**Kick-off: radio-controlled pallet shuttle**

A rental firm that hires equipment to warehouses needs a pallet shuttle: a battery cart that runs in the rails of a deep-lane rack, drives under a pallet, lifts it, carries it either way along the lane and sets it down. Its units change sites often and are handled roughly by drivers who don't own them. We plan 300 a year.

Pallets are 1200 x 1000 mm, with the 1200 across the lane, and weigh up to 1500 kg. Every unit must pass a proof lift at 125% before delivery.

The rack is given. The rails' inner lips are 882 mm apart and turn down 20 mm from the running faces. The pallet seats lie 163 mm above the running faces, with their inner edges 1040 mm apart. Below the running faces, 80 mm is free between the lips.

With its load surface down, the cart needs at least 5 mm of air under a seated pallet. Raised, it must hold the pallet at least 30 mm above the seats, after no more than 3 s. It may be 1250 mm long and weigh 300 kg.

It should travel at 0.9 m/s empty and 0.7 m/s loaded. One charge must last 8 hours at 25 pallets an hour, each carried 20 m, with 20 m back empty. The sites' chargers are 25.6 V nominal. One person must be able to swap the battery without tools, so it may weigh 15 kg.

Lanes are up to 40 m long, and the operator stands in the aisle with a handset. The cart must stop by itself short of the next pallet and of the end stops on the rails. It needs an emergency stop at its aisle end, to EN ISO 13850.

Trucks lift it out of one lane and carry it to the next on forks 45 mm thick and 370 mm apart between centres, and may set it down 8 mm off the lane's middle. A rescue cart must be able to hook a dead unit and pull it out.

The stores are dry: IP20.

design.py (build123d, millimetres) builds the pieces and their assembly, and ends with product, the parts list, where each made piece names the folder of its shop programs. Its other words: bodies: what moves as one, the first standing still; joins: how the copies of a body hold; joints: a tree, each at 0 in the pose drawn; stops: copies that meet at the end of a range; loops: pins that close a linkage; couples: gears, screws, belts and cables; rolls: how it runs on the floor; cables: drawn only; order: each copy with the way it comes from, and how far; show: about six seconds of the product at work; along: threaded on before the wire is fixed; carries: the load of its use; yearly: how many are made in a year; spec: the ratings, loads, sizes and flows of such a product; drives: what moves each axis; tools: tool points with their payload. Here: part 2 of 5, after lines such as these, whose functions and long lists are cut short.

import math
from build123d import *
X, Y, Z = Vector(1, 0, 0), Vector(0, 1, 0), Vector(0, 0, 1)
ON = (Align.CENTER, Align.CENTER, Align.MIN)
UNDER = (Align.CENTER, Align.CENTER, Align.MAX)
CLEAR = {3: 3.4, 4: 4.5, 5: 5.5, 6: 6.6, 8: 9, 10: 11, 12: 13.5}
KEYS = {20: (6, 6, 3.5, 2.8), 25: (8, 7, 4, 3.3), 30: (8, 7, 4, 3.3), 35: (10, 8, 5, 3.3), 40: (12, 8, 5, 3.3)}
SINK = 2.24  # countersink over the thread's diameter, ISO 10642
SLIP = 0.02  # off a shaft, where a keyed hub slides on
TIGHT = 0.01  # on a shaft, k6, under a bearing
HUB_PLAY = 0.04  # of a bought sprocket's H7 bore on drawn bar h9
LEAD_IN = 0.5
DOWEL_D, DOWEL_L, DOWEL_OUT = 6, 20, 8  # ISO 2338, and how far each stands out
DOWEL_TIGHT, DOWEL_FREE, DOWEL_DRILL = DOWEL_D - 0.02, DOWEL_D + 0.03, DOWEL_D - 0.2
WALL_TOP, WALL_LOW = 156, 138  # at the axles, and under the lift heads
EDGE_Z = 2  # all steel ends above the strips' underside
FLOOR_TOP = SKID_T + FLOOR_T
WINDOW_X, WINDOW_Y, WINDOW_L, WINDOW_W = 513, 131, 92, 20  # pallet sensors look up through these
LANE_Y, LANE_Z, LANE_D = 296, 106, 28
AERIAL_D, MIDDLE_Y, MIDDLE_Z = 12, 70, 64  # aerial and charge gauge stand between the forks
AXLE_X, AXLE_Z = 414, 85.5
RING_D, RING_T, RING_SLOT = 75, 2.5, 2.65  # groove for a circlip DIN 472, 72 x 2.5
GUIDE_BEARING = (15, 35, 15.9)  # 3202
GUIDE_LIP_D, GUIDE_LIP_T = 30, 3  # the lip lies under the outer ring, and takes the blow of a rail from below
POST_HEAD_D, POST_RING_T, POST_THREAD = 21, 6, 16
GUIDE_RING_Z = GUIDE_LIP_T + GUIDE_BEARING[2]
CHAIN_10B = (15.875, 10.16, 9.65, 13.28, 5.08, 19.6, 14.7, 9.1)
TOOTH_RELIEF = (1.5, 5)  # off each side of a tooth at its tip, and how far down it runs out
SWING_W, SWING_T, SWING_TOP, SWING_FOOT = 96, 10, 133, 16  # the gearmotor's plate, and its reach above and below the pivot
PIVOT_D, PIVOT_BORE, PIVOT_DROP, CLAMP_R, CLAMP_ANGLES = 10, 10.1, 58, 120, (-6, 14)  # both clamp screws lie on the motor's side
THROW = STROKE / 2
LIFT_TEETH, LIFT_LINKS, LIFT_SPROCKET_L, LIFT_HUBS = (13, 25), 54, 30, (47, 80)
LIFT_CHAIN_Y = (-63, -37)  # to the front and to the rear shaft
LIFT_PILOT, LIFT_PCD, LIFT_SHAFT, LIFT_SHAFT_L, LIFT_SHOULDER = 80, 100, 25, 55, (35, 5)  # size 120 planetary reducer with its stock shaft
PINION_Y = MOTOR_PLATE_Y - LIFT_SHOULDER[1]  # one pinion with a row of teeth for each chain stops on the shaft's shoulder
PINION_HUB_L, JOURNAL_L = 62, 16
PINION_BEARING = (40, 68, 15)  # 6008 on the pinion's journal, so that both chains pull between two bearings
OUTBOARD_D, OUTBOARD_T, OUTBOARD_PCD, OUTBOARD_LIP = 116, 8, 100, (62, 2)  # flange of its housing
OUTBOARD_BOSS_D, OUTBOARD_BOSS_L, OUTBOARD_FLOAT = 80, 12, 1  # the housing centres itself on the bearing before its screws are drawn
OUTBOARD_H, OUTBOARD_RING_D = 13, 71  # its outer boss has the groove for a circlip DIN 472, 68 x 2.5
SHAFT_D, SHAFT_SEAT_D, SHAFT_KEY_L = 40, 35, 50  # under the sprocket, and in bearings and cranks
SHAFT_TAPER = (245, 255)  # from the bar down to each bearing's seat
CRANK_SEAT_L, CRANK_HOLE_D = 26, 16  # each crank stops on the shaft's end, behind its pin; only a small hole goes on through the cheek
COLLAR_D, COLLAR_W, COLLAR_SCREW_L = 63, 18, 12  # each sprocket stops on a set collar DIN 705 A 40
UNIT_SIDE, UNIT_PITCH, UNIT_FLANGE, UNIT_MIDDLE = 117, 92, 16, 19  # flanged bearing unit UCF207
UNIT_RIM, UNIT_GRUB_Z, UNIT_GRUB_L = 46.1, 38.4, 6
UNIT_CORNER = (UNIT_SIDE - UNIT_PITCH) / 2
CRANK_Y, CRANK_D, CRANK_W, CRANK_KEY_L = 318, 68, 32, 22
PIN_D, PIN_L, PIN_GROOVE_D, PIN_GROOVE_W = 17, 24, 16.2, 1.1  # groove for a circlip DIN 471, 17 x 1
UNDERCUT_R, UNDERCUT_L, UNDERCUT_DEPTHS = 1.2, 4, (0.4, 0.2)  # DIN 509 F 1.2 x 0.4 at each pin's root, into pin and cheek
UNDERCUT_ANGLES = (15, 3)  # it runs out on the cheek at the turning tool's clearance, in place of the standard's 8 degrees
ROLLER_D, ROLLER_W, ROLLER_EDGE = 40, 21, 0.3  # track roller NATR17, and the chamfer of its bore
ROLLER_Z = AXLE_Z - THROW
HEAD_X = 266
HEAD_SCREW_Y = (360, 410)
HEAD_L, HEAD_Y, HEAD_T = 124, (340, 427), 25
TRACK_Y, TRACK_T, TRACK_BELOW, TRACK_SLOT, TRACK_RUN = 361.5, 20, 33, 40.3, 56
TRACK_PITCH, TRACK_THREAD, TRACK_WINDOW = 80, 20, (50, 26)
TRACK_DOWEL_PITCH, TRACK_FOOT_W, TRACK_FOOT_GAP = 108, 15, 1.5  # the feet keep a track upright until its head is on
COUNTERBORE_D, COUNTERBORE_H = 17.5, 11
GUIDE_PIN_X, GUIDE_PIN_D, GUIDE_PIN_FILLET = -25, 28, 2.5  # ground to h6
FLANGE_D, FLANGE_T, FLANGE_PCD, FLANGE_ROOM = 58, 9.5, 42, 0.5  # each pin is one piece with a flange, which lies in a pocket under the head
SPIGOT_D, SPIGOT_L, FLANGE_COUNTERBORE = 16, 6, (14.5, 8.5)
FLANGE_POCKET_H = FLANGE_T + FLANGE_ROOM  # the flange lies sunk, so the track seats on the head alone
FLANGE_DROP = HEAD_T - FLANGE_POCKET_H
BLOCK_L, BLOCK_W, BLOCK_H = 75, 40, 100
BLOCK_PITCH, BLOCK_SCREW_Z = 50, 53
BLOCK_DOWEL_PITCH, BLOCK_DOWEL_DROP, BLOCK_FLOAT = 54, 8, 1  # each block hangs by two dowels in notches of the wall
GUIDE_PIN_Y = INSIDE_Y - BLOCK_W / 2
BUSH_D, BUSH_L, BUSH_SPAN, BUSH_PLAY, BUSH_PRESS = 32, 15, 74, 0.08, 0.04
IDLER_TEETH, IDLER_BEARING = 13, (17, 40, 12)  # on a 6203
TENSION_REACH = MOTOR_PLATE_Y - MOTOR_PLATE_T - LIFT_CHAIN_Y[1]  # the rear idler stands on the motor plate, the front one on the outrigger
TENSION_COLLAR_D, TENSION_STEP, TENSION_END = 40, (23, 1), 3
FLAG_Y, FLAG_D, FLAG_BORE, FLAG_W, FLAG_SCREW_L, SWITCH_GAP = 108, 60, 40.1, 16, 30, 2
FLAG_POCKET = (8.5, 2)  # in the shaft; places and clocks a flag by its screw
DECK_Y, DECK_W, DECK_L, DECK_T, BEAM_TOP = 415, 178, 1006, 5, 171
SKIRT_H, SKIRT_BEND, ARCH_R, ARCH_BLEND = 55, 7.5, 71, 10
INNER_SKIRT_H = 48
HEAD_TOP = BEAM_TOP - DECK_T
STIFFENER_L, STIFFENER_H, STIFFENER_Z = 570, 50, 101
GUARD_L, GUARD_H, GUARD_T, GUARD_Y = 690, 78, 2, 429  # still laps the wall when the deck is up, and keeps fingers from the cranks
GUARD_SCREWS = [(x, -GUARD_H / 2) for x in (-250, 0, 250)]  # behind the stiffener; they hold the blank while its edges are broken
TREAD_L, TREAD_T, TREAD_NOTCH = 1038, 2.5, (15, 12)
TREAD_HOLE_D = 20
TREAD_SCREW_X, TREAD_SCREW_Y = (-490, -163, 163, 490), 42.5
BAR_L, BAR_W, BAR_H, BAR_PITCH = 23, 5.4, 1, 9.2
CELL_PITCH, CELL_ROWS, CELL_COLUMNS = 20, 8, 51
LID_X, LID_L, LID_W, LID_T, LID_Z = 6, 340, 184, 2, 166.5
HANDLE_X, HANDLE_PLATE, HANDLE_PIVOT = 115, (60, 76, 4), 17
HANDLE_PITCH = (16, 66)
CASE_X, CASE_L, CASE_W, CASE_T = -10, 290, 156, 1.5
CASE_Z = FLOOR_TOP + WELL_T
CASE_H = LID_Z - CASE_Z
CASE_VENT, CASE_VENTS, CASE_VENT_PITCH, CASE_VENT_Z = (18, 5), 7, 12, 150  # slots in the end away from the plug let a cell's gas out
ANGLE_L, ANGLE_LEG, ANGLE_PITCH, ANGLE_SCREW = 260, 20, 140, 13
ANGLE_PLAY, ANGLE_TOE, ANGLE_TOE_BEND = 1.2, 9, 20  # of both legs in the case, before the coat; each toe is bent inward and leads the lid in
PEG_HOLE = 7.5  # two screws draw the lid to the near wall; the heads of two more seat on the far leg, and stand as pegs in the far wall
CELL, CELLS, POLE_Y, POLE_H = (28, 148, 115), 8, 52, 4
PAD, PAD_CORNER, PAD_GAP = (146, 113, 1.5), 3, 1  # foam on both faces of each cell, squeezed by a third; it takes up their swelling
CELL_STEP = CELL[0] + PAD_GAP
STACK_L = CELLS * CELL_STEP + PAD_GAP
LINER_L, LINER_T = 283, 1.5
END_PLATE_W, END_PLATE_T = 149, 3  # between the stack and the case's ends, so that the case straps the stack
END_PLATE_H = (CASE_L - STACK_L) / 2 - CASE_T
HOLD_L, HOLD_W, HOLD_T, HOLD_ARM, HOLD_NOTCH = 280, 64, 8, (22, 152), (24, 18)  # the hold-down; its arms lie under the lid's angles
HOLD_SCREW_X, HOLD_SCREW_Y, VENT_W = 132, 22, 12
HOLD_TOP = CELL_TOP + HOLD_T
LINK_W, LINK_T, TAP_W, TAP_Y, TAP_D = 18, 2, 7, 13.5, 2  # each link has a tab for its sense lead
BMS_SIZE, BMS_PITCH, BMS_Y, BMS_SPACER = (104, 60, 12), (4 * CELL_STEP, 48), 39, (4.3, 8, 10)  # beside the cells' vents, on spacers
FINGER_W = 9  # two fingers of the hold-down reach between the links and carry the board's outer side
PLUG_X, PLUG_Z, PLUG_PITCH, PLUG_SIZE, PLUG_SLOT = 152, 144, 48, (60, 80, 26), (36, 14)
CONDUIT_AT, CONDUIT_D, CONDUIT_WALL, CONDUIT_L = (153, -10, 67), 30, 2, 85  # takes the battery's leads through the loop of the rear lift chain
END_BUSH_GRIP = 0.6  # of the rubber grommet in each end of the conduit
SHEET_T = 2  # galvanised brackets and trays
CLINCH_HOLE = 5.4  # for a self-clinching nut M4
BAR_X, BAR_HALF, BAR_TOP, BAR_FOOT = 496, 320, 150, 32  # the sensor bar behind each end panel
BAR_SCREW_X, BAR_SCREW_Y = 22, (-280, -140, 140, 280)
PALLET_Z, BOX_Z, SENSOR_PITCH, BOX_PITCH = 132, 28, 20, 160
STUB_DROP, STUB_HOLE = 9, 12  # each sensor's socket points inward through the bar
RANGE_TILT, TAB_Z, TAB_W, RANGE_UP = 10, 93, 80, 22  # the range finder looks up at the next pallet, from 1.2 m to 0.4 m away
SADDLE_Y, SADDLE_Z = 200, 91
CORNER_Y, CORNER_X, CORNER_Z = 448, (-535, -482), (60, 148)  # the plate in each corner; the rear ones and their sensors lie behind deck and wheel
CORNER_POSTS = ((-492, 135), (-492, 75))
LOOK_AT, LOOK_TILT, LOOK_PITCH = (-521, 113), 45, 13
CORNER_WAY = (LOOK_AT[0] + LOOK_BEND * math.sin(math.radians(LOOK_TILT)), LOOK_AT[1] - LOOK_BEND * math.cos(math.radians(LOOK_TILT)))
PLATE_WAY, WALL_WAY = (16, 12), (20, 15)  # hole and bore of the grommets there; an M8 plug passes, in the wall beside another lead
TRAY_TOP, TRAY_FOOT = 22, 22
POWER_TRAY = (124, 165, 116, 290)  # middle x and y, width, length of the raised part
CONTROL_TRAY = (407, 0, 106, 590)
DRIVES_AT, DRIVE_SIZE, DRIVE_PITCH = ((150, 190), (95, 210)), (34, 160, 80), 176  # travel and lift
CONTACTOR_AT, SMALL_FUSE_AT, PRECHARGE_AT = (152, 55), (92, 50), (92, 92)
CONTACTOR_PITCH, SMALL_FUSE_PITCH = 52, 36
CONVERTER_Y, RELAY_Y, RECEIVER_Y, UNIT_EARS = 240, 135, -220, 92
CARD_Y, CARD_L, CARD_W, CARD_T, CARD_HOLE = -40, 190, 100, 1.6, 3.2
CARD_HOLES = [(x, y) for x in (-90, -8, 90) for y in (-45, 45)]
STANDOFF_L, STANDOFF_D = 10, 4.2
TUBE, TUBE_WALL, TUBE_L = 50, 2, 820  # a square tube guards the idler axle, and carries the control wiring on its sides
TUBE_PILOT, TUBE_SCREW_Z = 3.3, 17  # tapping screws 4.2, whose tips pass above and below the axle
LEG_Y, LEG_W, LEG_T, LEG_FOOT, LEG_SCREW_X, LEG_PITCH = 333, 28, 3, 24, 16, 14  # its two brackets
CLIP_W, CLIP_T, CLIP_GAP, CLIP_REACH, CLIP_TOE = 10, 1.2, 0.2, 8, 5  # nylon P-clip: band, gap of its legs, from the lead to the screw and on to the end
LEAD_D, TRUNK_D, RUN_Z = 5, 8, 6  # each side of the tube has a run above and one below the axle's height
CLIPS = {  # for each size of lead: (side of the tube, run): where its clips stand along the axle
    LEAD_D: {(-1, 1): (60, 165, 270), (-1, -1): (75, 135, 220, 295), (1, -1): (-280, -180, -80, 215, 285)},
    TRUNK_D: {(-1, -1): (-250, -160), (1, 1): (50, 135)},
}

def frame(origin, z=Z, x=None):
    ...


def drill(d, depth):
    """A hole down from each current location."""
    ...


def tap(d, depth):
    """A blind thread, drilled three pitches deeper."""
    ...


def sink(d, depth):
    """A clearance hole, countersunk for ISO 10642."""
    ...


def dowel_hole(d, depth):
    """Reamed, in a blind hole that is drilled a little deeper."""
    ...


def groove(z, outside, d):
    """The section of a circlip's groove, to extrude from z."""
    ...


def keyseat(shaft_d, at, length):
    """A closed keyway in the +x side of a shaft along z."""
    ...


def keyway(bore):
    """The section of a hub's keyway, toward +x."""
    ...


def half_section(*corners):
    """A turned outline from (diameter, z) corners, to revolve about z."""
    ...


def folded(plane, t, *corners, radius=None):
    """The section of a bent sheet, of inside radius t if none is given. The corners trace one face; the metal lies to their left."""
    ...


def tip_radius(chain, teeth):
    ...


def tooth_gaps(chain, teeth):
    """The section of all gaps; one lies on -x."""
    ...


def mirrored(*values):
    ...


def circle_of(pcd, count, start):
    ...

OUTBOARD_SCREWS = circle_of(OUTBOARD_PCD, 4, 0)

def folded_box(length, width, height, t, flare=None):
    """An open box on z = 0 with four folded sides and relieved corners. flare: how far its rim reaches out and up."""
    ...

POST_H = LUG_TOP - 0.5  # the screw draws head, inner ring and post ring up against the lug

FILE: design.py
POST_SEAT_D, POST_SPIGOT_D, POST_RING_BORE = GUIDE_BEARING[0] + TIGHT, GUIDE_BEARING[0] - SLIP, GUIDE_BEARING[0] + 0.1
POST = [  # (diameter, z) from the top down
    (POST_SPIGOT_D - 2 * LEAD_IN, POST_H), (POST_SPIGOT_D, POST_H - LEAD_IN), (POST_SPIGOT_D, GUIDE_RING_Z + 1), (POST_SEAT_D, GUIDE_RING_Z),
    (POST_SEAT_D, GUIDE_LIP_T), (POST_HEAD_D, GUIDE_LIP_T),
]


def make_post_ring():
    with BuildPart() as ring:
        Cylinder(POST_HEAD_D / 2, POST_RING_T, align=ON)
        Hole(POST_RING_BORE / 2)
    return ring.part


def make_roller_post():
    with BuildPart() as post:
        revolve(half_section((0, POST_H), *POST, (POST_HEAD_D, 0), (0, 0)), Axis.Z)
        with Locations((0, 0, POST_H)):
            tap(8, POST_THREAD)
    return post.part


# Lift

PINION_ROWS = [PINION_Y - y for y in LIFT_CHAIN_Y[::-1]]
PINION_L, PINION_SCREW_Z, PINION_TIP_D = PINION_HUB_L + JOURNAL_L, sum(PINION_ROWS) / 2, 2 * tip_radius(CHAIN_10B, LIFT_TEETH[0])


def row_flank(row, side):
    """One side of a row of teeth as it is turned, (diameter, z) from the hub outward."""
    z = row + side * CHAIN_10B[-1] / 2
    return [(LIFT_HUBS[0], z), (PINION_TIP_D - 2 * TOOTH_RELIEF[1], z), (PINION_TIP_D, z - side * TOOTH_RELIEF[0])]


JOURNAL = [(PINION_BEARING[0] - 2, PINION_L), (PINION_BEARING[0] + TIGHT, PINION_L - 1), (PINION_BEARING[0] + TIGHT, PINION_HUB_L), (LIFT_HUBS[0], PINION_HUB_L)]


def make_lift_pinion():
    """z = 0 stops on the reducer's shaft; the keyway and the set screw over it lie toward +x."""
    rows = [corner for row in PINION_ROWS[::-1] for corner in (*row_flank(row, 1), *row_flank(row, -1)[::-1])]
    with BuildPart() as pinion:
        revolve(half_section((LIFT_SHAFT, PINION_L), *JOURNAL, *rows, (LIFT_HUBS[0], 0), (LIFT_SHAFT + 2, 0), (LIFT_SHAFT, 1)), Axis.Z)
        extrude(tooth_gaps(CHAIN_10B, LIFT_TEETH[0]), amount=PINION_L, dir=Z, mode=Mode.SUBTRACT)
        extrude(keyway(LIFT_SHAFT), amount=PINION_L, mode=Mode.SUBTRACT)
        with Locations(frame((LIFT_HUBS[0] / 2, 0, PINION_SCREW_Z), X)):
            drill(6, LIFT_HUBS[0] / 2)
    return pinion.part


OUTBOARD_SEAT_Z, OUTBOARD_HOLE = OUTBOARD_LIP[1] - OUTBOARD_BOSS_L, 8 + 2 * OUTBOARD_FLOAT
OUTBOARD_RING_Z = OUTBOARD_SEAT_Z + PINION_BEARING[2] + 2 * OUTBOARD_FLOAT
OUTBOARD_INNER = [(OUTBOARD_BOSS_D - 2, -OUTBOARD_BOSS_L), (OUTBOARD_BOSS_D, 1 - OUTBOARD_BOSS_L), (OUTBOARD_BOSS_D, 0), (OUTBOARD_D - 2, 0)]  # (diameter, z) from each end to the rim
OUTBOARD_OUTER = [(OUTBOARD_BOSS_D - 2, OUTBOARD_H), (OUTBOARD_BOSS_D, OUTBOARD_H - 1), (OUTBOARD_BOSS_D, OUTBOARD_T), (OUTBOARD_D - 2, OUTBOARD_T), (OUTBOARD_D, OUTBOARD_T - 1)]
OUTBOARD_SEAT = [(PINION_BEARING[1] + 1, OUTBOARD_H), (PINION_BEARING[1], OUTBOARD_H - LEAD_IN), (PINION_BEARING[1], OUTBOARD_SEAT_Z)]


def make_pinion_housing():
    """z = 0 seats on the outrigger. The outer ring floats between lip and circlip, as the reducer places the pinion."""
    with BuildPart() as housing:
        revolve(half_section(
            *OUTBOARD_INNER, (OUTBOARD_D, 1), *OUTBOARD_OUTER[::-1], *OUTBOARD_SEAT, (OUTBOARD_LIP[0], OUTBOARD_SEAT_Z), (OUTBOARD_LIP[0], -OUTBOARD_BOSS_L),
        ), Axis.Z)
        with Locations((0, 0, OUTBOARD_RING_Z + RING_SLOT)):
            drill(OUTBOARD_RING_D, RING_SLOT)
        with Locations([(x, y, OUTBOARD_T) for x, y in OUTBOARD_SCREWS]):
            drill(OUTBOARD_HOLE, OUTBOARD_T)
    return housing.part


SHAFT_HALF = CRANK_Y + CRANK_SEAT_L
SHAFT_END = [  # (diameter, z) from the bar outward
    (SHAFT_D, SHAFT_TAPER[0]), (SHAFT_SEAT_D - SLIP, SHAFT_TAPER[1]), (SHAFT_SEAT_D - SLIP, SHAFT_HALF - 1), (SHAFT_SEAT_D - 2, SHAFT_HALF),
]
CRANK_KEY_Y = (CRANK_Y + SHAFT_HALF) / 2
HUB_FRONT, HUB_REAR = (-y - CHAIN_10B[-1] / 2 for y in LIFT_CHAIN_Y)  # where each sprocket begins along its shaft
SHAFT_STOPS = [HUB_FRONT + LIFT_SPROCKET_L, HUB_REAR]  # one keyway between them serves the front or the rear sprocket
SHAFT_KEYS = [(SHAFT_D, sum(SHAFT_STOPS) / 2, SHAFT_KEY_L), *((SHAFT_SEAT_D, z, CRANK_KEY_L) for z in mirrored(CRANK_KEY_Y))]
FLAG_WAYS = [(Y * s, -s * FLAG_Y) for s in (-1, 1)]  # which way each pocket opens, and its z


def make_lift_shaft():
    with BuildPart() as shaft:
        revolve(half_section((0, -SHAFT_HALF), *((d, -z) for d, z in SHAFT_END[::-1]), *SHAFT_END, (0, SHAFT_HALF)), Axis.Z)
        for d, at, length in SHAFT_KEYS:
            extrude(keyseat(d, at, length), amount=d / 2, mode=Mode.SUBTRACT)
        with Locations([frame(way * SHAFT_D / 2 + Z * z, way) for way, z in FLAG_WAYS]):
            drill(*FLAG_POCKET)
    return shaft.part


NECK_D = PIN_D - SLIP - 2 * UNDERCUT_DEPTHS[0]
NECK_RAMP, CHEEK_RAMP = (math.radians(angle) for angle in UNDERCUT_ANGLES)
UNDERCUT_LEG = UNDERCUT_R / math.tan(math.pi / 4 - CHEEK_RAMP / 2)  # from the corner to each end of its radius
UNDERCUT_Z = CRANK_W - UNDERCUT_DEPTHS[1] + UNDERCUT_R - UNDERCUT_LEG
UNDERCUT = [  # (diameter, z) about the pin's axis, from the roller's seat to the cheek
    (PIN_D - SLIP, CRANK_W + UNDERCUT_L), (NECK_D, CRANK_W + UNDERCUT_L - UNDERCUT_DEPTHS[0] / math.tan(NECK_RAMP)),
    (NECK_D, UNDERCUT_Z), (NECK_D + 2 * (CRANK_W - UNDERCUT_Z) / math.tan(CHEEK_RAMP), CRANK_W),
]


def make_crank():
    """The pin stands on -x, opposite the keyway, which runs out through the cheek so that it can be slotted."""
    with BuildPart() as crank:
        revolve(half_section(
            (SHAFT_SEAT_D + 2, 0), (CRANK_D - 2, 0), (CRANK_D, 1), (CRANK_D, CRANK_W), (CRANK_HOLE_D, CRANK_W), (CRANK_HOLE_D, CRANK_SEAT_L),
            (SHAFT_SEAT_D, CRANK_SEAT_L), (SHAFT_SEAT_D, 1),
        ), Axis.Z)
        extrude(keyway(SHAFT_SEAT_D), amount=CRANK_W, mode=Mode.SUBTRACT)
        with Locations((-THROW, 0, CRANK_W)):
            Cylinder((PIN_D - SLIP) / 2, PIN_L, align=ON)
        chamfer(crank.edges().group_by(Axis.Z)[-1], LEAD_IN)
        revolve(Pos(-THROW, 0) * half_section(*UNDERCUT), Axis((-THROW, 0, 0), Z), mode=Mode.SUBTRACT)
        fillet(crank.edges(Select.LAST).filter_by(GeomType.CIRCLE).filter_by(lambda e: math.isclose(e.arc_center.Z, UNDERCUT_Z)), UNDERCUT_R)
        with BuildSketch(Plane((-THROW, 0, CRANK_W + ROLLER_W))):
            Circle(PIN_D / 2)
            Circle(PIN_GROOVE_D / 2, mode=Mode.SUBTRACT)
        extrude(amount=PIN_GROOVE_W, mode=Mode.SUBTRACT)
        with Locations(frame((0, CRANK_D / 2, CRANK_W / 2), Y)):
            drill(8, CRANK_D / 2)
    return crank.part


TRACK_ABOVE = HEAD_TOP - HEAD_T - ROLLER_Z
TRACK_FOOT = ROLLER_Z - FLOOR_TOP - TRACK_FOOT_GAP
SLOT_DROP = (TRACK_SLOT - ROLLER_D) / 2  # the slot's upper flank lies on the roller


def track_outline(stock=0):
    """The origin is the roller's axis in the middle of the slot, y is up. stock: left on the slot and the top edge."""
    with BuildSketch() as outline:
        with Locations((0, -TRACK_FOOT)):
            Rectangle(HEAD_L, TRACK_FOOT + TRACK_ABOVE + stock, align=(Align.CENTER, Align.MIN))
            RectangleRounded(HEAD_L - 2 * TRACK_FOOT_W, 2 * (TRACK_FOOT - TRACK_BELOW), 15, mode=Mode.SUBTRACT)
        with Locations((0, -SLOT_DROP)):
            SlotCenterToCenter(TRACK_RUN, TRACK_SLOT - 2 * stock, mode=Mode.SUBTRACT)
        with Locations((0, TRACK_ABOVE - TRACK_WINDOW[1])):
            SlotOverall(*TRACK_WINDOW, mode=Mode.SUBTRACT)
    return outline.sketch


def make_track():
    with BuildPart() as track:
        extrude(track_outline(), amount=TRACK_T / 2, both=True)
        with Locations([frame((x, TRACK_ABOVE, 0), Y) for x in mirrored(TRACK_PITCH / 2)]):
            tap(10, TRACK_THREAD)
        with Locations([frame((x, TRACK_ABOVE, 0), Y) for x in mirrored(TRACK_DOWEL_PITCH / 2)]):
            dowel_hole(DOWEL_FREE, DOWEL_OUT + 2)
    return track.part


HEAD_M8 = [(0, DECK_Y - y) for y in HEAD_SCREW_Y]
HEAD_M10 = [(x, DECK_Y - TRACK_Y) for x in mirrored(TRACK_PITCH / 2)]
HEAD_PIN = (GUIDE_PIN_X, DECK_Y - GUIDE_PIN_Y)
HEAD_DOWELS = [(x, DECK_Y - TRACK_Y) for x in mirrored(TRACK_DOWEL_PITCH / 2)]
FLANGE_M8 = circle_of(FLANGE_PCD, 4, 0)
HEAD_FLANGE_SCREWS = [(HEAD_PIN[0] + x, HEAD_PIN[1] + y) for x, y in FLANGE_M8]


def flange_pocket(width=FLANGE_D + 2 * FLANGE_ROOM):
    """It runs out of the head's outer edge."""
    with BuildSketch() as pocket:
        with Locations((HEAD_PIN[0], HEAD_PIN[1] - FLANGE_D / 4)):
            SlotCenterToCenter(FLANGE_D / 2, width, rotation=90)
    return pocket.sketch


def make_lift_head():
    """z = 0 seats under the deck beam, y = 0 under its middle; +y is inboard."""
    with BuildPart() as head:
        with BuildSketch():
            with Locations((0, DECK_Y - sum(HEAD_Y) / 2)):
                RectangleRounded(HEAD_L, HEAD_Y[1] - HEAD_Y[0], 8)
        extrude(amount=-HEAD_T)
        with Locations(HEAD_M8):
            drill(8, HEAD_T)
        with Locations(HEAD_M10):
            drill(CLEAR[10], HEAD_T)
            drill(COUNTERBORE_D, COUNTERBORE_H)
        with Locations(HEAD_DOWELS):
            drill(DOWEL_TIGHT, HEAD_T)
        with Locations(HEAD_FLANGE_SCREWS):
            drill(CLEAR[8], HEAD_T)
            drill(*FLANGE_COUNTERBORE)
        with BuildSketch(Plane.XY.offset(-HEAD_T)):
            add(flange_pocket())
        extrude(amount=FLANGE_POCKET_H, mode=Mode.SUBTRACT)
        with Locations(HEAD_PIN):
            drill(SPIGOT_D, HEAD_T)
    return head.part


GUIDE_PIN_L = HEAD_TOP - FLANGE_DROP - EDGE_Z
SPIGOT = [(SPIGOT_D - 2, SPIGOT_L), (SPIGOT_D - SLIP, SPIGOT_L - 1), (SPIGOT_D - SLIP, 0)]


def make_guide_pin():
    """The flange's back seats in the lift head on z = 0. Four screws clamp it there, and it stays shut under the deck's tipping moment."""
    with BuildPart() as pin:
        revolve(half_section(
            (0, SPIGOT_L), *SPIGOT, (FLANGE_D, 0), (FLANGE_D, -FLANGE_T), (GUIDE_PIN_D, -FLANGE_T), (GUIDE_PIN_D, 1 - GUIDE_PIN_L), (GUIDE_PIN_D - 2, -GUIDE_PIN_L), (0, -GUIDE_PIN_L),
        ), Axis.Z)
        fillet(pin.edges().filter_by(GeomType.CIRCLE).group_by(Axis.Z)[2].sort_by(SortBy.RADIUS)[0], GUIDE_PIN_FILLET)
        with Locations(FLANGE_M8):
            drill(8, FLANGE_T)
    return pin.part


BLOCK_SCREW_DROP = WALL_LOW - BLOCK_SCREW_Z


def make_guide_block():
    """z = 0 is the top; the -y face lies on the wall."""
    with BuildPart() as block:
        Box(BLOCK_L, BLOCK_W, BLOCK_H, align=UNDER)
        drill(BUSH_D, BLOCK_H)
        chamfer(block.faces().sort_by(Axis.Z)[-1].inner_wires().edges(), LEAD_IN)
        with Locations([frame((x, -BLOCK_W / 2, -BLOCK_SCREW_DROP), -Y) for x in mirrored(BLOCK_PITCH / 2)]):
            drill(12, BLOCK_W)
        with Locations([frame((x, -BLOCK_W / 2, -BLOCK_DOWEL_DROP), -Y) for x in mirrored(BLOCK_DOWEL_PITCH / 2)]):
            dowel_hole(DOWEL_TIGHT, DOWEL_L - DOWEL_OUT)
    return block.part


TENSION_SEAT_Z = TENSION_REACH - IDLER_BEARING[2] / 2
TENSION_CLIP_Z = TENSION_SEAT_Z + IDLER_BEARING[2]
TENSION_POST_L, TENSION_SEAT_D = TENSION_CLIP_Z + TENSION_END, IDLER_BEARING[0] - SLIP
TENSION_POST = [  # (diameter, z) from the end down; only the bearing's inner ring meets the step
    (TENSION_SEAT_D - 2 * LEAD_IN, TENSION_POST_L), (TENSION_SEAT_D, TENSION_POST_L - LEAD_IN), (TENSION_SEAT_D, TENSION_SEAT_Z),
    (TENSION_STEP[0], TENSION_SEAT_Z), (TENSION_STEP[0], TENSION_SEAT_Z - TENSION_STEP[1]), (TENSION_COLLAR_D, TENSION_SEAT_Z - TENSION_STEP[1]),
]


def make_tensioner_post():
    """An M12 bolt through the slot clamps its broad collar to the plate."""
    with BuildPart() as post:
        revolve(half_section((0, TENSION_POST_L), *TENSION_POST, (TENSION_COLLAR_D, 0), (0, 0)), Axis.Z)
        extrude(groove(TENSION_CLIP_Z, IDLER_BEARING[0], PIN_GROOVE_D), amount=PIN_GROOVE_W, mode=Mode.SUBTRACT)
        Hole(12 / 2)
    return post.part


def make_flag_collar():
    """Its long set screw is the target of a lift switch."""
    with BuildPart() as collar:
        Cylinder(FLAG_D / 2, FLAG_W)
        Hole(FLAG_BORE / 2)
        with Locations(frame(X * FLAG_D / 2, X)):
            drill(8, FLAG_D / 2)
    return collar.part


# Decks: z = 0 is the top of the beam, the skirt is on -y

DECK_SCREWS = [(x, y) for x in mirrored(HEAD_X) for _, y in HEAD_M8]
TREAD_SCREWS = [(x, y) for x in TREAD_SCREW_X for y in mirrored(TREAD_SCREW_Y)]


def make_deck_beam():
    half = DECK_W / 2
    with BuildPart() as beam:
        extrude(folded(Plane.YZ, DECK_T, (half, -INNER_SKIRT_H), (half, 0), (-half, 0), (-half, -SKIRT_H), radius=SKIRT_BEND), amount=DECK_L / 2, both=True)
        with BuildSketch(Plane.XZ.offset(half)):
            with Locations([(x, AXLE_Z - BEAM_TOP) for x in mirrored(AXLE_X)]):
                Circle(ARCH_R)
        extrude(amount=-DECK_T, mode=Mode.SUBTRACT)
        corners = beam.edges().filter_by(Axis.Y).group_by(Axis.Z)[0].sort_by(Axis.X)
        fillet(corners[1:-1], ARCH_BLEND)
        fillet(beam.edges().filter_by(Axis.Y).group_by(Axis.Z)[0].sort_by(Axis.X)[::5], 2)
        with Locations(DECK_SCREWS):
            sink(8, DECK_T)
        with Locations(TREAD_SCREWS):
            drill(3, DECK_T)
    return beam.part


def make_deck_stiffener():
    with BuildPart() as stiffener:
        with BuildSketch():
            RectangleRounded(STIFFENER_L, STIFFENER_H, 2)
        extrude(amount=DECK_T)
    return stiffener.part


def make_deck_guard():
    """Hangs from y = 0, under the beam."""
    with BuildPart() as guard:
        with BuildSketch() as outline:
            Rectangle(GUARD_L, GUARD_H, align=(Align.CENTER, Align.MAX))
            fillet(outline.vertices().group_by(Axis.Y)[0], 10)
            with Locations(GUARD_SCREWS):
                Circle(CLEAR[5] / 2, mode=Mode.SUBTRACT)
        extrude(amount=GUARD_T)
    return guard.part


def tread_bars():
    """Middle and angle of each bar: groups that lie crosswise to their neighbours, left out round the holes and notched corners."""
    holes = [(Vector(p), TREAD_HOLE_D / 2) for p in DECK_SCREWS] + [(Vector(p), SINK * 3 / 2) for p in TREAD_SCREWS]
    bars = []
    for row in range(CELL_ROWS):
        angle = 45 if row % 2 else -45
        along, across = X.rotate(Axis.Z, angle), Y.rotate(Axis.Z, angle)
        for column in range(row % 2, CELL_COLUMNS, 2):
            for k in (-1, 0, 1):
                at = Vector(column - (CELL_COLUMNS - 1) / 2, row - (CELL_ROWS - 1) / 2) * CELL_PITCH + across * k * BAR_PITCH
                gaps = [math.hypot(max(abs((p - at).dot(along)) - BAR_L / 2, 0), max(abs((p - at).dot(across)) - BAR_W / 2, 0)) - r for p, r in holes]
                reach = (BAR_L + BAR_W) / 2 * math.sqrt(0.5) + TREAD_T
                notched = abs(at.X) + reach > TREAD_L / 2 - TREAD_NOTCH[0] and abs(at.Y) + reach > DECK_W / 2 - TREAD_NOTCH[1]
                if min(gaps) > 1.6 * TREAD_T and not notched:
                    bars.append((at.X, at.Y, angle))
    return bars


def make_tread_plate():
    with BuildPart() as bar:
        with BuildSketch():
            Rectangle(BAR_L, BAR_W)
        extrude(amount=BAR_H, taper=45)
    places = [Location((x, y, 0), (0, 0, angle)) for x, y, angle in tread_bars()]
    with BuildPart() as plate:
        with BuildSketch():
            Rectangle(TREAD_L, DECK_W)
            with GridLocations(TREAD_L, DECK_W, 2, 2):
                Rectangle(2 * TREAD_NOTCH[0], 2 * TREAD_NOTCH[1], mode=Mode.SUBTRACT)
            with Locations(DECK_SCREWS):
                Circle(TREAD_HOLE_D / 2, mode=Mode.SUBTRACT)
        extrude(amount=TREAD_T)
        with Locations([(x, y, TREAD_T) for x, y in TREAD_SCREWS]):
            sink(3, TREAD_T)
        with Locations([Pos(0, 0, TREAD_T) * place for place in places]):
            add(bar.part, clean=False)
        with Locations(places):
            add(bar.part, clean=False, mode=Mode.SUBTRACT)
    return plate.part


# Battery


def make_battery_case():
    """The sides meet corner to corner, and the four seams are welded."""
    seam = CASE_T + 0.2
    with BuildPart() as case:
        add(folded_box(CASE_L, CASE_W, CASE_H, CASE_T))
        with BuildSketch(Plane.XY.offset(CASE_H)):
            with GridLocations(CASE_L - CASE_T, 0, 2, 1):
                Rectangle(CASE_T, CASE_W - 2 * seam)
            with GridLocations(0, CASE_W - CASE_T, 1, 2):
                Rectangle(CASE_L - 2 * seam, CASE_T)
        extrude(amount=3 * CASE_T - CASE_H)
        for s, hole in ((-1, CLEAR[4]), (1, PEG_HOLE)):
            with Locations([frame((x, s * CASE_W / 2, CASE_H - ANGLE_SCREW), Y * s) for x in mirrored(ANGLE_PITCH / 2)]):
                drill(hole, CASE_T)
        with BuildSketch(Plane((CASE_L / 2, 0, PLUG_Z - CASE_Z), x_dir=Y, z_dir=X)):
            SlotOverall(*PLUG_SLOT)
            with GridLocations(PLUG_PITCH, 0, 2, 1):
                Circle(CLEAR[4] / 2)
        extrude(amount=-CASE_T, mode=Mode.SUBTRACT)
        with BuildSketch(Plane((-CASE_L / 2, 0, CASE_VENT_Z - CASE_Z), x_dir=Y, z_dir=X)):
            with GridLocations(CASE_VENT_PITCH, 0, CASE_VENTS, 1):
                SlotOverall(*CASE_VENT, rotation=90)
        extrude(amount=CASE_T, mode=Mode.SUBTRACT)
    return case.part


def make_case_liner():
    """Parts the cells' cans from the steel."""
    half, top = CASE_W / 2 - CASE_T, LINER_T + CELL[2]
    with BuildPart() as liner:
        extrude(folded(Plane.YZ, LINER_T, (-half, top), (-half, 0), (half, 0), (half, top)), amount=LINER_L / 2, both=True)
    return liner.part


def make_cell_pad():
    with BuildPart() as pad:
        with BuildSketch():
            RectangleRounded(*PAD[:2], PAD_CORNER)
        extrude(amount=PAD[2])
    return pad.part


END_PLATE_NUTS = [(x, CELL[2] / 2, HOLD_SCREW_X - STACK_L / 2) for x in mirrored(HOLD_SCREW_Y)]


def make_end_plate():
    """Its back presses the stack at z = 0; y is up."""
    with BuildPart() as plate:
        add(folded_box(END_PLATE_W, CELL[2], END_PLATE_H, END_PLATE_T))
        with Locations([frame(at, Y) for at in END_PLATE_NUTS]):
            drill(CLINCH_HOLE, END_PLATE_T)
    return plate.part


HOLD_SCREWS = [(x, y) for x in mirrored(HOLD_SCREW_X) for y in mirrored(HOLD_SCREW_Y)]
END_CELL_X = (CELLS - 1) * CELL_STEP / 2
BMS_SCREWS = [(x, y) for x in mirrored(BMS_PITCH[0] / 2) for y in mirrored(BMS_PITCH[1] / 2)]
BMS_M4 = [(x, BMS_Y + y) for x, y in BMS_SCREWS]

def make_hold_down():
    """Lies on the cells between their poles, and leaves their vents open."""
    with BuildPart() as hold:
        with BuildSketch() as outline:
            Rectangle(HOLD_L - HOLD_ARM[0], HOLD_W)
            with GridLocations(HOLD_L - HOLD_ARM[0], 0, 2, 1):
                RectangleRounded(*HOLD_ARM, 3)
            with Locations([(x, (BMS_Y + BMS_PITCH[1] / 2) / 2) for x in mirrored(BMS_PITCH[0] / 2)]):
                SlotCenterToCenter(BMS_Y + BMS_PITCH[1] / 2, FINGER_W, rotation=90)
            fillet(outline.vertices().filter_by_position(Axis.Y, -HOLD_W / 2 - 1, HOLD_W / 2 + 1), 4)
            with Locations([(x, -HOLD_W / 2) for x in mirrored(END_CELL_X)]):  # for the lug and the fuse
                RectangleRounded(HOLD_NOTCH[0], 2 * HOLD_NOTCH[1], 4, mode=Mode.SUBTRACT)
            SlotCenterToCenter(2 * (END_CELL_X - CELL_STEP), VENT_W, mode=Mode.SUBTRACT)
            for d, spots in ((VENT_W, [(x, 0) for x in mirrored(END_CELL_X)]), (CLEAR[4], HOLD_SCREWS), (4, BMS_M4)):
                with Locations(spots):
                    Circle(d / 2, mode=Mode.SUBTRACT)
        extrude(amount=HOLD_T)
    return hold.part


HANDLE_SCREWS = [(x + u, v) for x in mirrored(HANDLE_X) for u in mirrored(HANDLE_PITCH[0] / 2) for v in mirrored(HANDLE_PITCH[1] / 2)]


def make_battery_lid():
    with BuildPart() as lid:
        with BuildSketch():
            RectangleRounded(LID_L, LID_W, 2)
            with Locations(HANDLE_SCREWS):
                Circle(CLEAR[4] / 2, mode=Mode.SUBTRACT)
        extrude(amount=LID_T)
    return lid.part


def make_lid_angle():
    """Spot welded under the lid; its leg hangs from y = 0, inside the case's wall, and keeps the hold-down from rising."""
    end, lean = HOLD_TOP + 0.5 - LID_Z, math.radians(ANGLE_TOE_BEND)
    knee, toe = (0, end + ANGLE_TOE * math.cos(lean)), (ANGLE_TOE * math.sin(lean), end)
    with BuildPart() as angle:
        extrude(folded(Plane.YZ, LID_T, (ANGLE_LEG, 0), (0, 0), knee, toe), amount=ANGLE_L / 2, both=True)
        with Locations([frame((x, 0, -ANGLE_SCREW), -Y) for x in mirrored(ANGLE_PITCH / 2)]):
            drill(CLINCH_HOLE, LID_T)
    return angle.part


def make_cell_link():
    with BuildPart() as link:
        with BuildSketch():
            SlotCenterToCenter(CELL_STEP, LINK_W)
            with Locations((0, TAP_Y / 2)):
                SlotCenterToCenter(TAP_Y, TAP_W, rotation=90)
            with Locations((0, TAP_Y)):
                Circle(TAP_D / 2, mode=Mode.SUBTRACT)
            with GridLocations(CELL_STEP, 0, 2, 1):
                Circle(CLEAR[6] / 2, mode=Mode.SUBTRACT)
        extrude(amount=LINK_T)
    return link.part


# Brackets, trays and the control card

def bar_face(y, z):
    """A place on a sensor bar's outer face: x runs along the bar, y is up."""
    return frame((0, y, z - FLOOR_TOP), -X, -Y)


def bar_back(y, z):
    return frame((SHEET_T, y, z - FLOOR_TOP), X, Y)


TAB_WAY = Z.rotate(Axis.Y, RANGE_TILT)
BAR_SEATS = {
    "range": [frame(Z * (TAB_Z - FLOOR_TOP) + TAB_WAY * RANGE_UP, TAB_WAY.cross(Y), -Y)],
    "pallet": [bar_face(y, PALLET_Z) for y in mirrored(WINDOW_Y)],
    "lane": [bar_face(y, LANE_Z) for y in mirrored(LANE_Y)],
    "box": [bar_back(0, BOX_Z)],
    "saddle": [bar_back(y, SADDLE_Z) for y in mirrored(SADDLE_Y)],
}
SENSOR_SEATS = BAR_SEATS["range"] + BAR_SEATS["pallet"] + BAR_SEATS["lane"]
BAR_HOLES = [
    *(seat * Pos(x, 0) for seat in SENSOR_SEATS for x in mirrored(SENSOR_PITCH / 2)),
    *(seat * Pos(x, 0) for seat in BAR_SEATS["box"] for x in mirrored(BOX_PITCH / 2)), *BAR_SEATS["saddle"],
]


def make_sensor_bar():
    """The sensors stand on x = 0 and look toward -x; the foot lies on z = 0."""
    root = TAB_Z - FLOOR_TOP
    tip = Z * root + TAB_WAY * (BAR_TOP - TAB_Z)
    with BuildPart() as bar:
        extrude(folded(Plane.XZ, SHEET_T, (0, BAR_TOP - FLOOR_TOP), (0, 0), (BAR_FOOT, 0)), amount=BAR_HALF, both=True)
        with Locations((0, 0, root - 2 * SHEET_T)):
            Box(BAR_FOOT, TAB_W + 3 * SHEET_T, BAR_TOP, align=ON, mode=Mode.SUBTRACT)
        extrude(folded(Plane.XZ, SHEET_T, (tip.X, tip.Z), (0, root), (0, root - 2 * SHEET_T)), amount=TAB_W / 2, both=True)
        with Locations(BAR_HOLES):
            drill(CLEAR[4], SHEET_T)
        with Locations([seat * Pos(0, -STUB_DROP) for seat in SENSOR_SEATS] + [bar_face(y, MIDDLE_Z) for y in mirrored(MIDDLE_Y)]):
            drill(STUB_HOLE, SHEET_T)
        with Locations([(BAR_SCREW_X, y, SHEET_T) for y in BAR_SCREW_Y]):
            drill(CLEAR[4], SHEET_T)
    return bar.part


LOOK_SCREWS = [(LOOK_AT[0] + s * math.sin(math.radians(LOOK_TILT)), LOOK_AT[1] + s * math.cos(math.radians(LOOK_TILT))) for s in mirrored(LOOK_PITCH / 2)]


def make_corner_plate():
    with BuildPart() as plate:
        with BuildSketch():
            with Locations((sum(CORNER_X) / 2, sum(CORNER_Z) / 2)):
                RectangleRounded(CORNER_X[1] - CORNER_X[0], CORNER_Z[1] - CORNER_Z[0], 8)
            for d, spots in ((CLEAR[5], CORNER_POSTS), (CLEAR[3], LOOK_SCREWS), (PLATE_WAY[0], [CORNER_WAY])):
                with Locations(*spots):
                    Circle(d / 2, mode=Mode.SUBTRACT)
        extrude(amount=SHEET_T / 2, both=True)
    return plate.part


POWER_TRAY_M4 = [
    *((x, y + v) for x, y in DRIVES_AT for v in mirrored(DRIVE_PITCH / 2)),
    *((CONTACTOR_AT[0], CONTACTOR_AT[1] + v) for v in mirrored(CONTACTOR_PITCH / 2)),
    *((x + u, y) for x, y in (SMALL_FUSE_AT, PRECHARGE_AT) for u in mirrored(SMALL_FUSE_PITCH / 2)),
]
CONTROL_TRAY_M4 = [(CONTROL_TRAY[0] + u, y) for y in (CONVERTER_Y, RELAY_Y, RECEIVER_Y) for u in mirrored(UNIT_EARS / 2)]
STANDOFFS = [(CONTROL_TRAY[0] - y, CARD_Y + x) for x, y in CARD_HOLES]


def tray(size, holes):
    """A raised tray on two feet, about its middle on z = 0."""
    x0, y0, width, length = size
    rise, end = TRAY_TOP - FLOOR_TOP - SHEET_T, length / 2
    with BuildPart() as part:
        extrude(folded(Plane.YZ, SHEET_T, (-end - TRAY_FOOT, 0), (-end, 0), (-end, rise), (end, rise), (end, 0), (end + TRAY_FOOT, 0)), amount=width / 2, both=True)
        with Locations([(u, v, SHEET_T) for u in mirrored(width / 2 - 15) for v in mirrored(end + TRAY_FOOT - 8)]):
            drill(CLEAR[4], SHEET_T)
        for d, spots in holes.items():
            with Locations([(x - x0, y - y0, rise + SHEET_T) for x, y in spots]):
                drill(d, SHEET_T)
    return part.part


def make_power_tray():
    return tray(POWER_TRAY, {CLINCH_HOLE: POWER_TRAY_M4})


def make_control_tray():
    return tray(CONTROL_TRAY, {CLINCH_HOLE: CONTROL_TRAY_M4, STANDOFF_D: STANDOFFS})


CLIP_SEATS = {d: [frame((side * TUBE / 2, y, run * RUN_Z), X * side, Z * run) for (side, run), ys in runs.items() for y in ys] for d, runs in CLIPS.items()}
CLIP_HOLES = [seat * Pos(d / 2 + CLIP_REACH, 0) for d, seats in CLIP_SEATS.items() for seat in seats]
LEG_HOLES = [frame((TUBE / 2, y, z), X) for y in mirrored(LEG_Y) for z in mirrored(TUBE_SCREW_Z)]


def make_axle_guard():
    """The axle passes through it, along y."""
    with BuildPart() as guard:
        with BuildSketch(Plane.XZ):
            Rectangle(TUBE, TUBE)
            Rectangle(TUBE - 2 * TUBE_WALL, TUBE - 2 * TUBE_WALL, mode=Mode.SUBTRACT)
        extrude(amount=TUBE_L / 2, both=True)
        with Locations(CLIP_HOLES + LEG_HOLES):
            drill(TUBE_PILOT, TUBE_WALL)
    return guard.part


def make_guard_bracket():
    """The guard lies against x = 0; the foot lies on z = 0."""
    middle = AXLE_Z - FLOOR_TOP
    with BuildPart() as bracket:
        extrude(folded(Plane.XZ, LEG_T, (0, middle + TUBE / 2), (0, 0), (LEG_FOOT, 0)), amount=LEG_W / 2, both=True)
        with Locations([frame((LEG_T, 0, middle + z), X) for z in mirrored(TUBE_SCREW_Z)] + [Pos(LEG_SCREW_X, y, LEG_T) for y in mirrored(LEG_PITCH / 2)]):
            drill(CLEAR[4], LEG_T)
    return bracket.part


def make_control_card():
    with BuildPart() as card:
        with BuildSketch():
            Rectangle(CARD_L, CARD_W)
            with Locations(CARD_HOLES):
                Circle(CARD_HOLE / 2, mode=Mode.SUBTRACT)
        extrude(amount=CARD_T)
    return card.part


# Standard parts

HEX_KEY = {3: 2, 4: 2.5, 5: 3, 6: 4, 8: 5, 10: 6}  # of button and countersunk heads


def shank(d, length):
    tip = min(0.12 * d, 0.6)
    return [(0, -length), (d - 2 * tip, -length), (d, tip - length)]


def socket(top, key):
    with BuildSketch(Plane.XY.offset(top)) as hexagon:
        RegularPolygon(key / 2, 6, major_radius=False)
    return hexagon.sketch


def make_cap_screw(d, length):
    """ISO 4762."""
    head, key = {3: (5.5, 2.5), 4: (7, 3), 5: (8.5, 4), 6: (10, 5), 8: (13, 6), 10: (16, 8), 12: (18, 10)}[d]
    with BuildPart() as screw:
        revolve(half_section(*shank(d, length), (d, 0), (head, 0), (head, 0.9 * d), (0.9 * head, d), (0, d)), Axis.Z)
        extrude(socket(d, key), amount=-0.55 * d, mode=Mode.SUBTRACT)
    return screw.part


def make_button_screw(d, length):
    """ISO 7380."""
    head, high = {3: 5.7, 4: 7.6, 5: 9.5, 6: 10.5, 8: 14, 10: 17.5}[d], 0.55 * d
    with BuildPart() as screw:
        revolve(half_section(*shank(d, length), (d, 0), (head, 0), (head, 0.15 * high), (0.82 * head, 0.6 * high), (1.3 * HEX_KEY[d], high), (0, high)), Axis.Z)
        extrude(socket(high, HEX_KEY[d]), amount=-0.6 * high, mode=Mode.SUBTRACT)
    return screw.part


def make_flush_screw(d, length):
    """ISO 10642."""
    with BuildPart() as screw:
        revolve(half_section(*shank(d, length), (d, (1 - SINK) * d / 2), (SINK * d, 0), (0, 0)), Axis.Z)
        extrude(socket(0, HEX_KEY[d]), amount=-0.44 * d, mode=Mode.SUBTRACT)
    return screw.part


def make_hexagon_bolt(d, length, flats, high):
    """ISO 4017."""
    with BuildPart() as bolt:
        extrude(socket(0, flats), amount=high)
        revolve(half_section(*shank(d, length), (d, 0), (0, 0)), Axis.Z)
    return bolt.part


def make_tapping_screw():
    """Pan head, 4.2 x 9.5."""
    with BuildPart() as screw:
        revolve(half_section((0, -9.5), (0.8, -9.5), (4.2, -6.1), (4.2, 0), (8, 0), (8, 2), (5.2, 3.5), (0, 3.5)), Axis.Z)
        with Locations((0, 0, 3.5), Location((0, 0, 3.5), (0, 0, 90))):
            Box(4.4, 1, 2, align=UNDER, mode=Mode.SUBTRACT)
    return screw.part


def make_shoulder_screw():
    """ISO 7379, 10 x 10 with M8; its shoulder seats on z = 0."""
    top = SWING_T + 0.1
    with BuildPart() as screw:
        revolve(half_section(*shank(8, 13), (8, 0), (PIVOT_D - SLIP, 0), (PIVOT_D - SLIP, top), (16, top), (16, top + 7), (0, top + 7)), Axis.Z)
        extrude(socket(top + 7, 5), amount=-4.2, mode=Mode.SUBTRACT)
    return screw.part


def make_dowel():
    """ISO 2338."""
    with BuildPart() as dowel:
        Cylinder(DOWEL_D / 2, DOWEL_L, align=ON)
        chamfer(dowel.edges().filter_by(GeomType.CIRCLE), 0.6)
    return dowel.part


def make_set_screw(d, length):
    """ISO 4026."""
    with BuildPart() as screw:
        revolve(half_section(*shank(d, length), (d, 0), (0, 0)), Axis.Z)
        extrude(socket(0, d / 2), amount=-0.65 * d, mode=Mode.SUBTRACT)
    return screw.part


def make_ring(bore, outside, length):
    """A washer, bush, spacer or standoff."""
    with BuildPart() as ring:
        Cylinder(outside / 2, length, align=ON)
        Hole(bore / 2)
    return ring.part


def make_nut(d, flats, high):
    with BuildPart() as nut:
        extrude(socket(0, flats), amount=high)
        Hole(d / 2)
    return nut.part


def make_set_collar():
    """DIN 705 A; its set screw lies toward +y."""
    with BuildPart() as collar:
        add(make_ring(SHAFT_D + HUB_PLAY, COLLAR_D, COLLAR_W))
        chamfer(collar.edges().filter_by(GeomType.CIRCLE), LEAD_IN)
        with Locations(frame((0, COLLAR_D / 2, COLLAR_W / 2), Y)):
            drill(10, COLLAR_D / 2)
    return collar.part


def make_clinch_nut():
    """M4; its body stands on the sheet at z = 0."""
    with BuildPart() as nut:
        revolve(half_section((4, -0.9), (CLINCH_HOLE, -0.9), (CLINCH_HOLE, 0), (7.9, 0), (7.9, 2), (4, 2)), Axis.Z)
    return nut.part


def make_key(shaft_d, length):
    """DIN 6885 A; z = 0 lies on the keyway's floor."""
    with BuildPart() as key:
        with BuildSketch():
            SlotOverall(length, KEYS[shaft_d][0])
        extrude(amount=KEYS[shaft_d][1])
    return key.part


def make_inner_ring(bore, outside, width):
    return make_ring(bore, bore + 0.32 * (outside - bore), width)


def make_outer_ring(bore, outside, width):
    """With its balls and seals."""
    rim = bore + 0.32 * (outside - bore) + 0.1
    race = outside - 0.3 * (outside - bore)
    with BuildPart() as ring:
        revolve(half_section((rim, 0.3), (race, 0.3), (race, 0), (outside, 0), (outside, width), (race, width), (race, width - 0.3), (rim, width - 0.3)), Axis.Z)
    return ring.part


WHEEL_BALL, PINION_BALL, RACE_PLAY = 11.1, 7.9, 0.05


def make_grooved_ring(bore, outside, width, ball):
    with BuildPart() as ring:
        add(make_inner_ring(bore, outside, width))
        with Locations((0, 0, width / 2)):
            Torus((bore + outside) / 4, ball / 2 + RACE_PLAY, mode=Mode.SUBTRACT)
    return ring.part


def make_ring_with_balls(bore, outside, width, ball):
    """Its balls run in the inner ring's groove, which is all that places it in a housing where it floats."""
    with BuildPart() as ring:
        add(make_outer_ring(bore, outside, width))
        with Locations((0, 0, width / 2)):
            Torus((bore + outside) / 4, ball / 2)
    return ring.part


def make_circlip(bore, outside, thick, eye):
    """DIN 471 and 472, as it sits in its groove; eye is the radius of the plier holes' circle."""
    with BuildPart() as ring:
        with BuildSketch():
            Circle(outside / 2)
            Circle(bore / 2, mode=Mode.SUBTRACT)
            with Locations([(x, -eye) for x in mirrored(1.5 + 1.8 * thick)]):
                Circle(1.8 * thick)
            Rectangle(4, outside, align=(Align.CENTER, Align.MAX), mode=Mode.SUBTRACT)
            with Locations([(x, -eye) for x in mirrored(1.8 + 1.8 * thick)]):
                Circle(0.6 * thick, mode=Mode.SUBTRACT)
        extrude(amount=thick)
    return ring.part


def make_grommet(hole, bore, wall):
    """The wall lies from z = 0 to its thickness."""
    lip = hole + 0.4 * (hole - bore)
    with BuildPart() as grommet:
        revolve(half_section((bore, -3), (hole, -3), (lip, 0), (hole, 0), (hole, wall), (hole + 5, wall), (hole + 5, wall + 2), (bore, wall + 2)), Axis.Z)
    return grommet.part


def make_end_bush():
    """Its flange lies on the conduit's end at z = 0, and its shank is squeezed in the bore."""
    bore = CONDUIT_D - 2 * CONDUIT_WALL
    shank_d = bore + END_BUSH_GRIP
    with BuildPart() as bush:
        revolve(half_section((bore - 4, -10), (bore - 1, -10), (shank_d, -9), (shank_d, 0), (CONDUIT_D, 0), (CONDUIT_D, 2), (bore - 2, 2), (bore - 4, 1)), Axis.Z)
    return bush.part


SADDLE = (8, 24, 28)


def make_wire_saddle():
    """It stands on z = 0; the leads pass along x."""
    with BuildPart() as saddle:
        Box(*SADDLE, align=ON)
        with BuildSketch(Plane.YZ):
            with Locations((0, 18)):
                RectangleRounded(20, 16, 2)
        extrude(amount=SADDLE[0], both=True, mode=Mode.SUBTRACT)
        with Locations(frame((0, 0, 0), -Z)):
            drill(4, 8)
    return saddle.part


def make_p_clip(d):
    """Its lower leg lies on z = 0; the lead runs along y, and the screw stands toward +x."""
    loop, bend, upper, end = (d + CLIP_T) / 2, 1 + CLIP_T / 2, 1.5 * CLIP_T + CLIP_GAP, d / 2 + CLIP_REACH + CLIP_TOE
    fall = math.degrees(math.asin((loop + CLIP_T / 2 - upper - bend) / (loop + bend)))
    knee = (loop + bend) * math.cos(math.radians(fall))
    with BuildPart() as clip:
        with BuildLine(Plane.XZ) as band:
            Line((end, CLIP_T / 2), (0, CLIP_T / 2))
            CenterArc((0, loop + CLIP_T / 2), loop, -90, -270 - fall)
            CenterArc((knee, upper + bend), bend, 180 - fall, 90 + fall)
            Line((knee, upper), (end, upper))
        with BuildSketch(Plane((end, 0, CLIP_T / 2), x_dir=Y, z_dir=-X)):
            Rectangle(CLIP_W, CLIP_T)
        sweep(path=band.line)
        with Locations((d / 2 + CLIP_REACH, 0)):
            Hole(4.4 / 2)
        fillet(clip.edges().filter_by(Axis.Z).group_by(Axis.X)[-1], 0.4 * CLIP_W)
    return clip.part


def make_unit_housing():
    """UCF207; the flange's back seats on z = 0."""
    with BuildPart() as housing:
        with BuildSketch():
            RectangleRounded(UNIT_SIDE, UNIT_SIDE, UNIT_CORNER)
        extrude(amount=UNIT_FLANGE)
        with Locations((0, 0, UNIT_FLANGE)):
            Cone(44.5, 41.4, 18, align=ON)
        with Locations(frame((0, 0, 26), -Y)):  # grease nipple
            Cylinder(3.5, 49, align=ON)
            Cylinder(2.2, 53, align=ON)
        with Locations((0, 0, UNIT_MIDDLE)):
            Sphere(36.05, mode=Mode.SUBTRACT)
        Cylinder(47, 5.6, align=ON, mode=Mode.SUBTRACT)
        with GridLocations(UNIT_PITCH, UNIT_PITCH, 2, 2):
            Hole(14 / 2)
    return housing.part


def make_unit_outer_ring():
    with BuildPart() as ring:
        Sphere(36)
        Cylinder(40, 20, mode=Mode.INTERSECT)
        Hole(UNIT_RIM / 2 + 0.05)
        with Locations([(0, 0, z) for z in mirrored(10)]):  # seals
            Cylinder(30.8, 2.4, mode=Mode.SUBTRACT)
    return ring.part


UNIT_GRUBS = [X.rotate(Axis.Z, a) for a in (-30, -150)]


def make_unit_inner_ring():
    with BuildPart() as ring:
        revolve(half_section((SHAFT_SEAT_D, 1.5), (UNIT_RIM, 1.5), (UNIT_RIM, 44.4), (SHAFT_SEAT_D, 44.4)), Axis.Z)
        with Locations([frame(way * UNIT_RIM / 2 + Z * UNIT_GRUB_Z, way) for way in UNIT_GRUBS]):
            drill(8, UNIT_RIM / 4)
    return ring.part


def make_roller_race():
    """NATR17: the inner ring with its two side washers."""
    with BuildPart() as race:
        revolve(half_section((PIN_D, 0), (32, 0), (32, 2.5), (24, 2.5), (24, ROLLER_W - 2.5), (32, ROLLER_W - 2.5), (32, ROLLER_W), (PIN_D, ROLLER_W)), Axis.Z)
        chamfer(race.edges().filter_by(GeomType.CIRCLE).group_by(SortBy.RADIUS)[0], ROLLER_EDGE)
    return race.part


def make_track_roller():
    with BuildPart() as roller:
        revolve(half_section(
            (32.2, 0.5), (ROLLER_D, 0.5), (ROLLER_D, ROLLER_W - 0.5), (32.2, ROLLER_W - 0.5), (32.2, ROLLER_W - 2.6), (24.1, ROLLER_W - 2.6), (24.1, 2.6), (32.2, 2.6),
        ), Axis.Z)
    return roller.part


def make_tooth_plate(chain, teeth):
    """Centred on z = 0, with a tooth gap to -x."""
    with BuildPart() as plate:
        with BuildSketch():
            Circle(tip_radius(chain, teeth))
            add(tooth_gaps(chain, teeth), mode=Mode.SUBTRACT)
        extrude(amount=chain[-1] / 2, both=True)
    return plate.part


def make_idler_sprocket():
    """With the outer ring of its bearing."""
    with BuildPart() as idler:
        add(make_tooth_plate(CHAIN_10B, IDLER_TEETH))
        Hole(IDLER_BEARING[1] / 2)
        with Locations((0, 0, -IDLER_BEARING[2] / 2)):
            add(make_outer_ring(*IDLER_BEARING))
    return idler.part


def make_sprocket(chain, teeth, bore, hub, length, screw, way):
    """The teeth are centred on z = 0, the hub points to +z, the keyway to +x, a tooth gap to -x and the set screw along way."""
    with BuildPart() as sprocket:
        add(make_tooth_plate(chain, teeth))
        with Locations((0, 0, -chain[-1] / 2)):
            Cylinder(hub / 2, length, align=ON)
        Hole((bore + HUB_PLAY) / 2)
        chamfer(sprocket.edges(Select.LAST).filter_by(GeomType.CIRCLE), LEAD_IN)
        extrude(keyway(bore), amount=length, both=True, mode=Mode.SUBTRACT)
        with Locations(frame(way * hub / 2 + Z * length / 2, way)):
            drill(screw, hub / 2)
    return sprocket.part
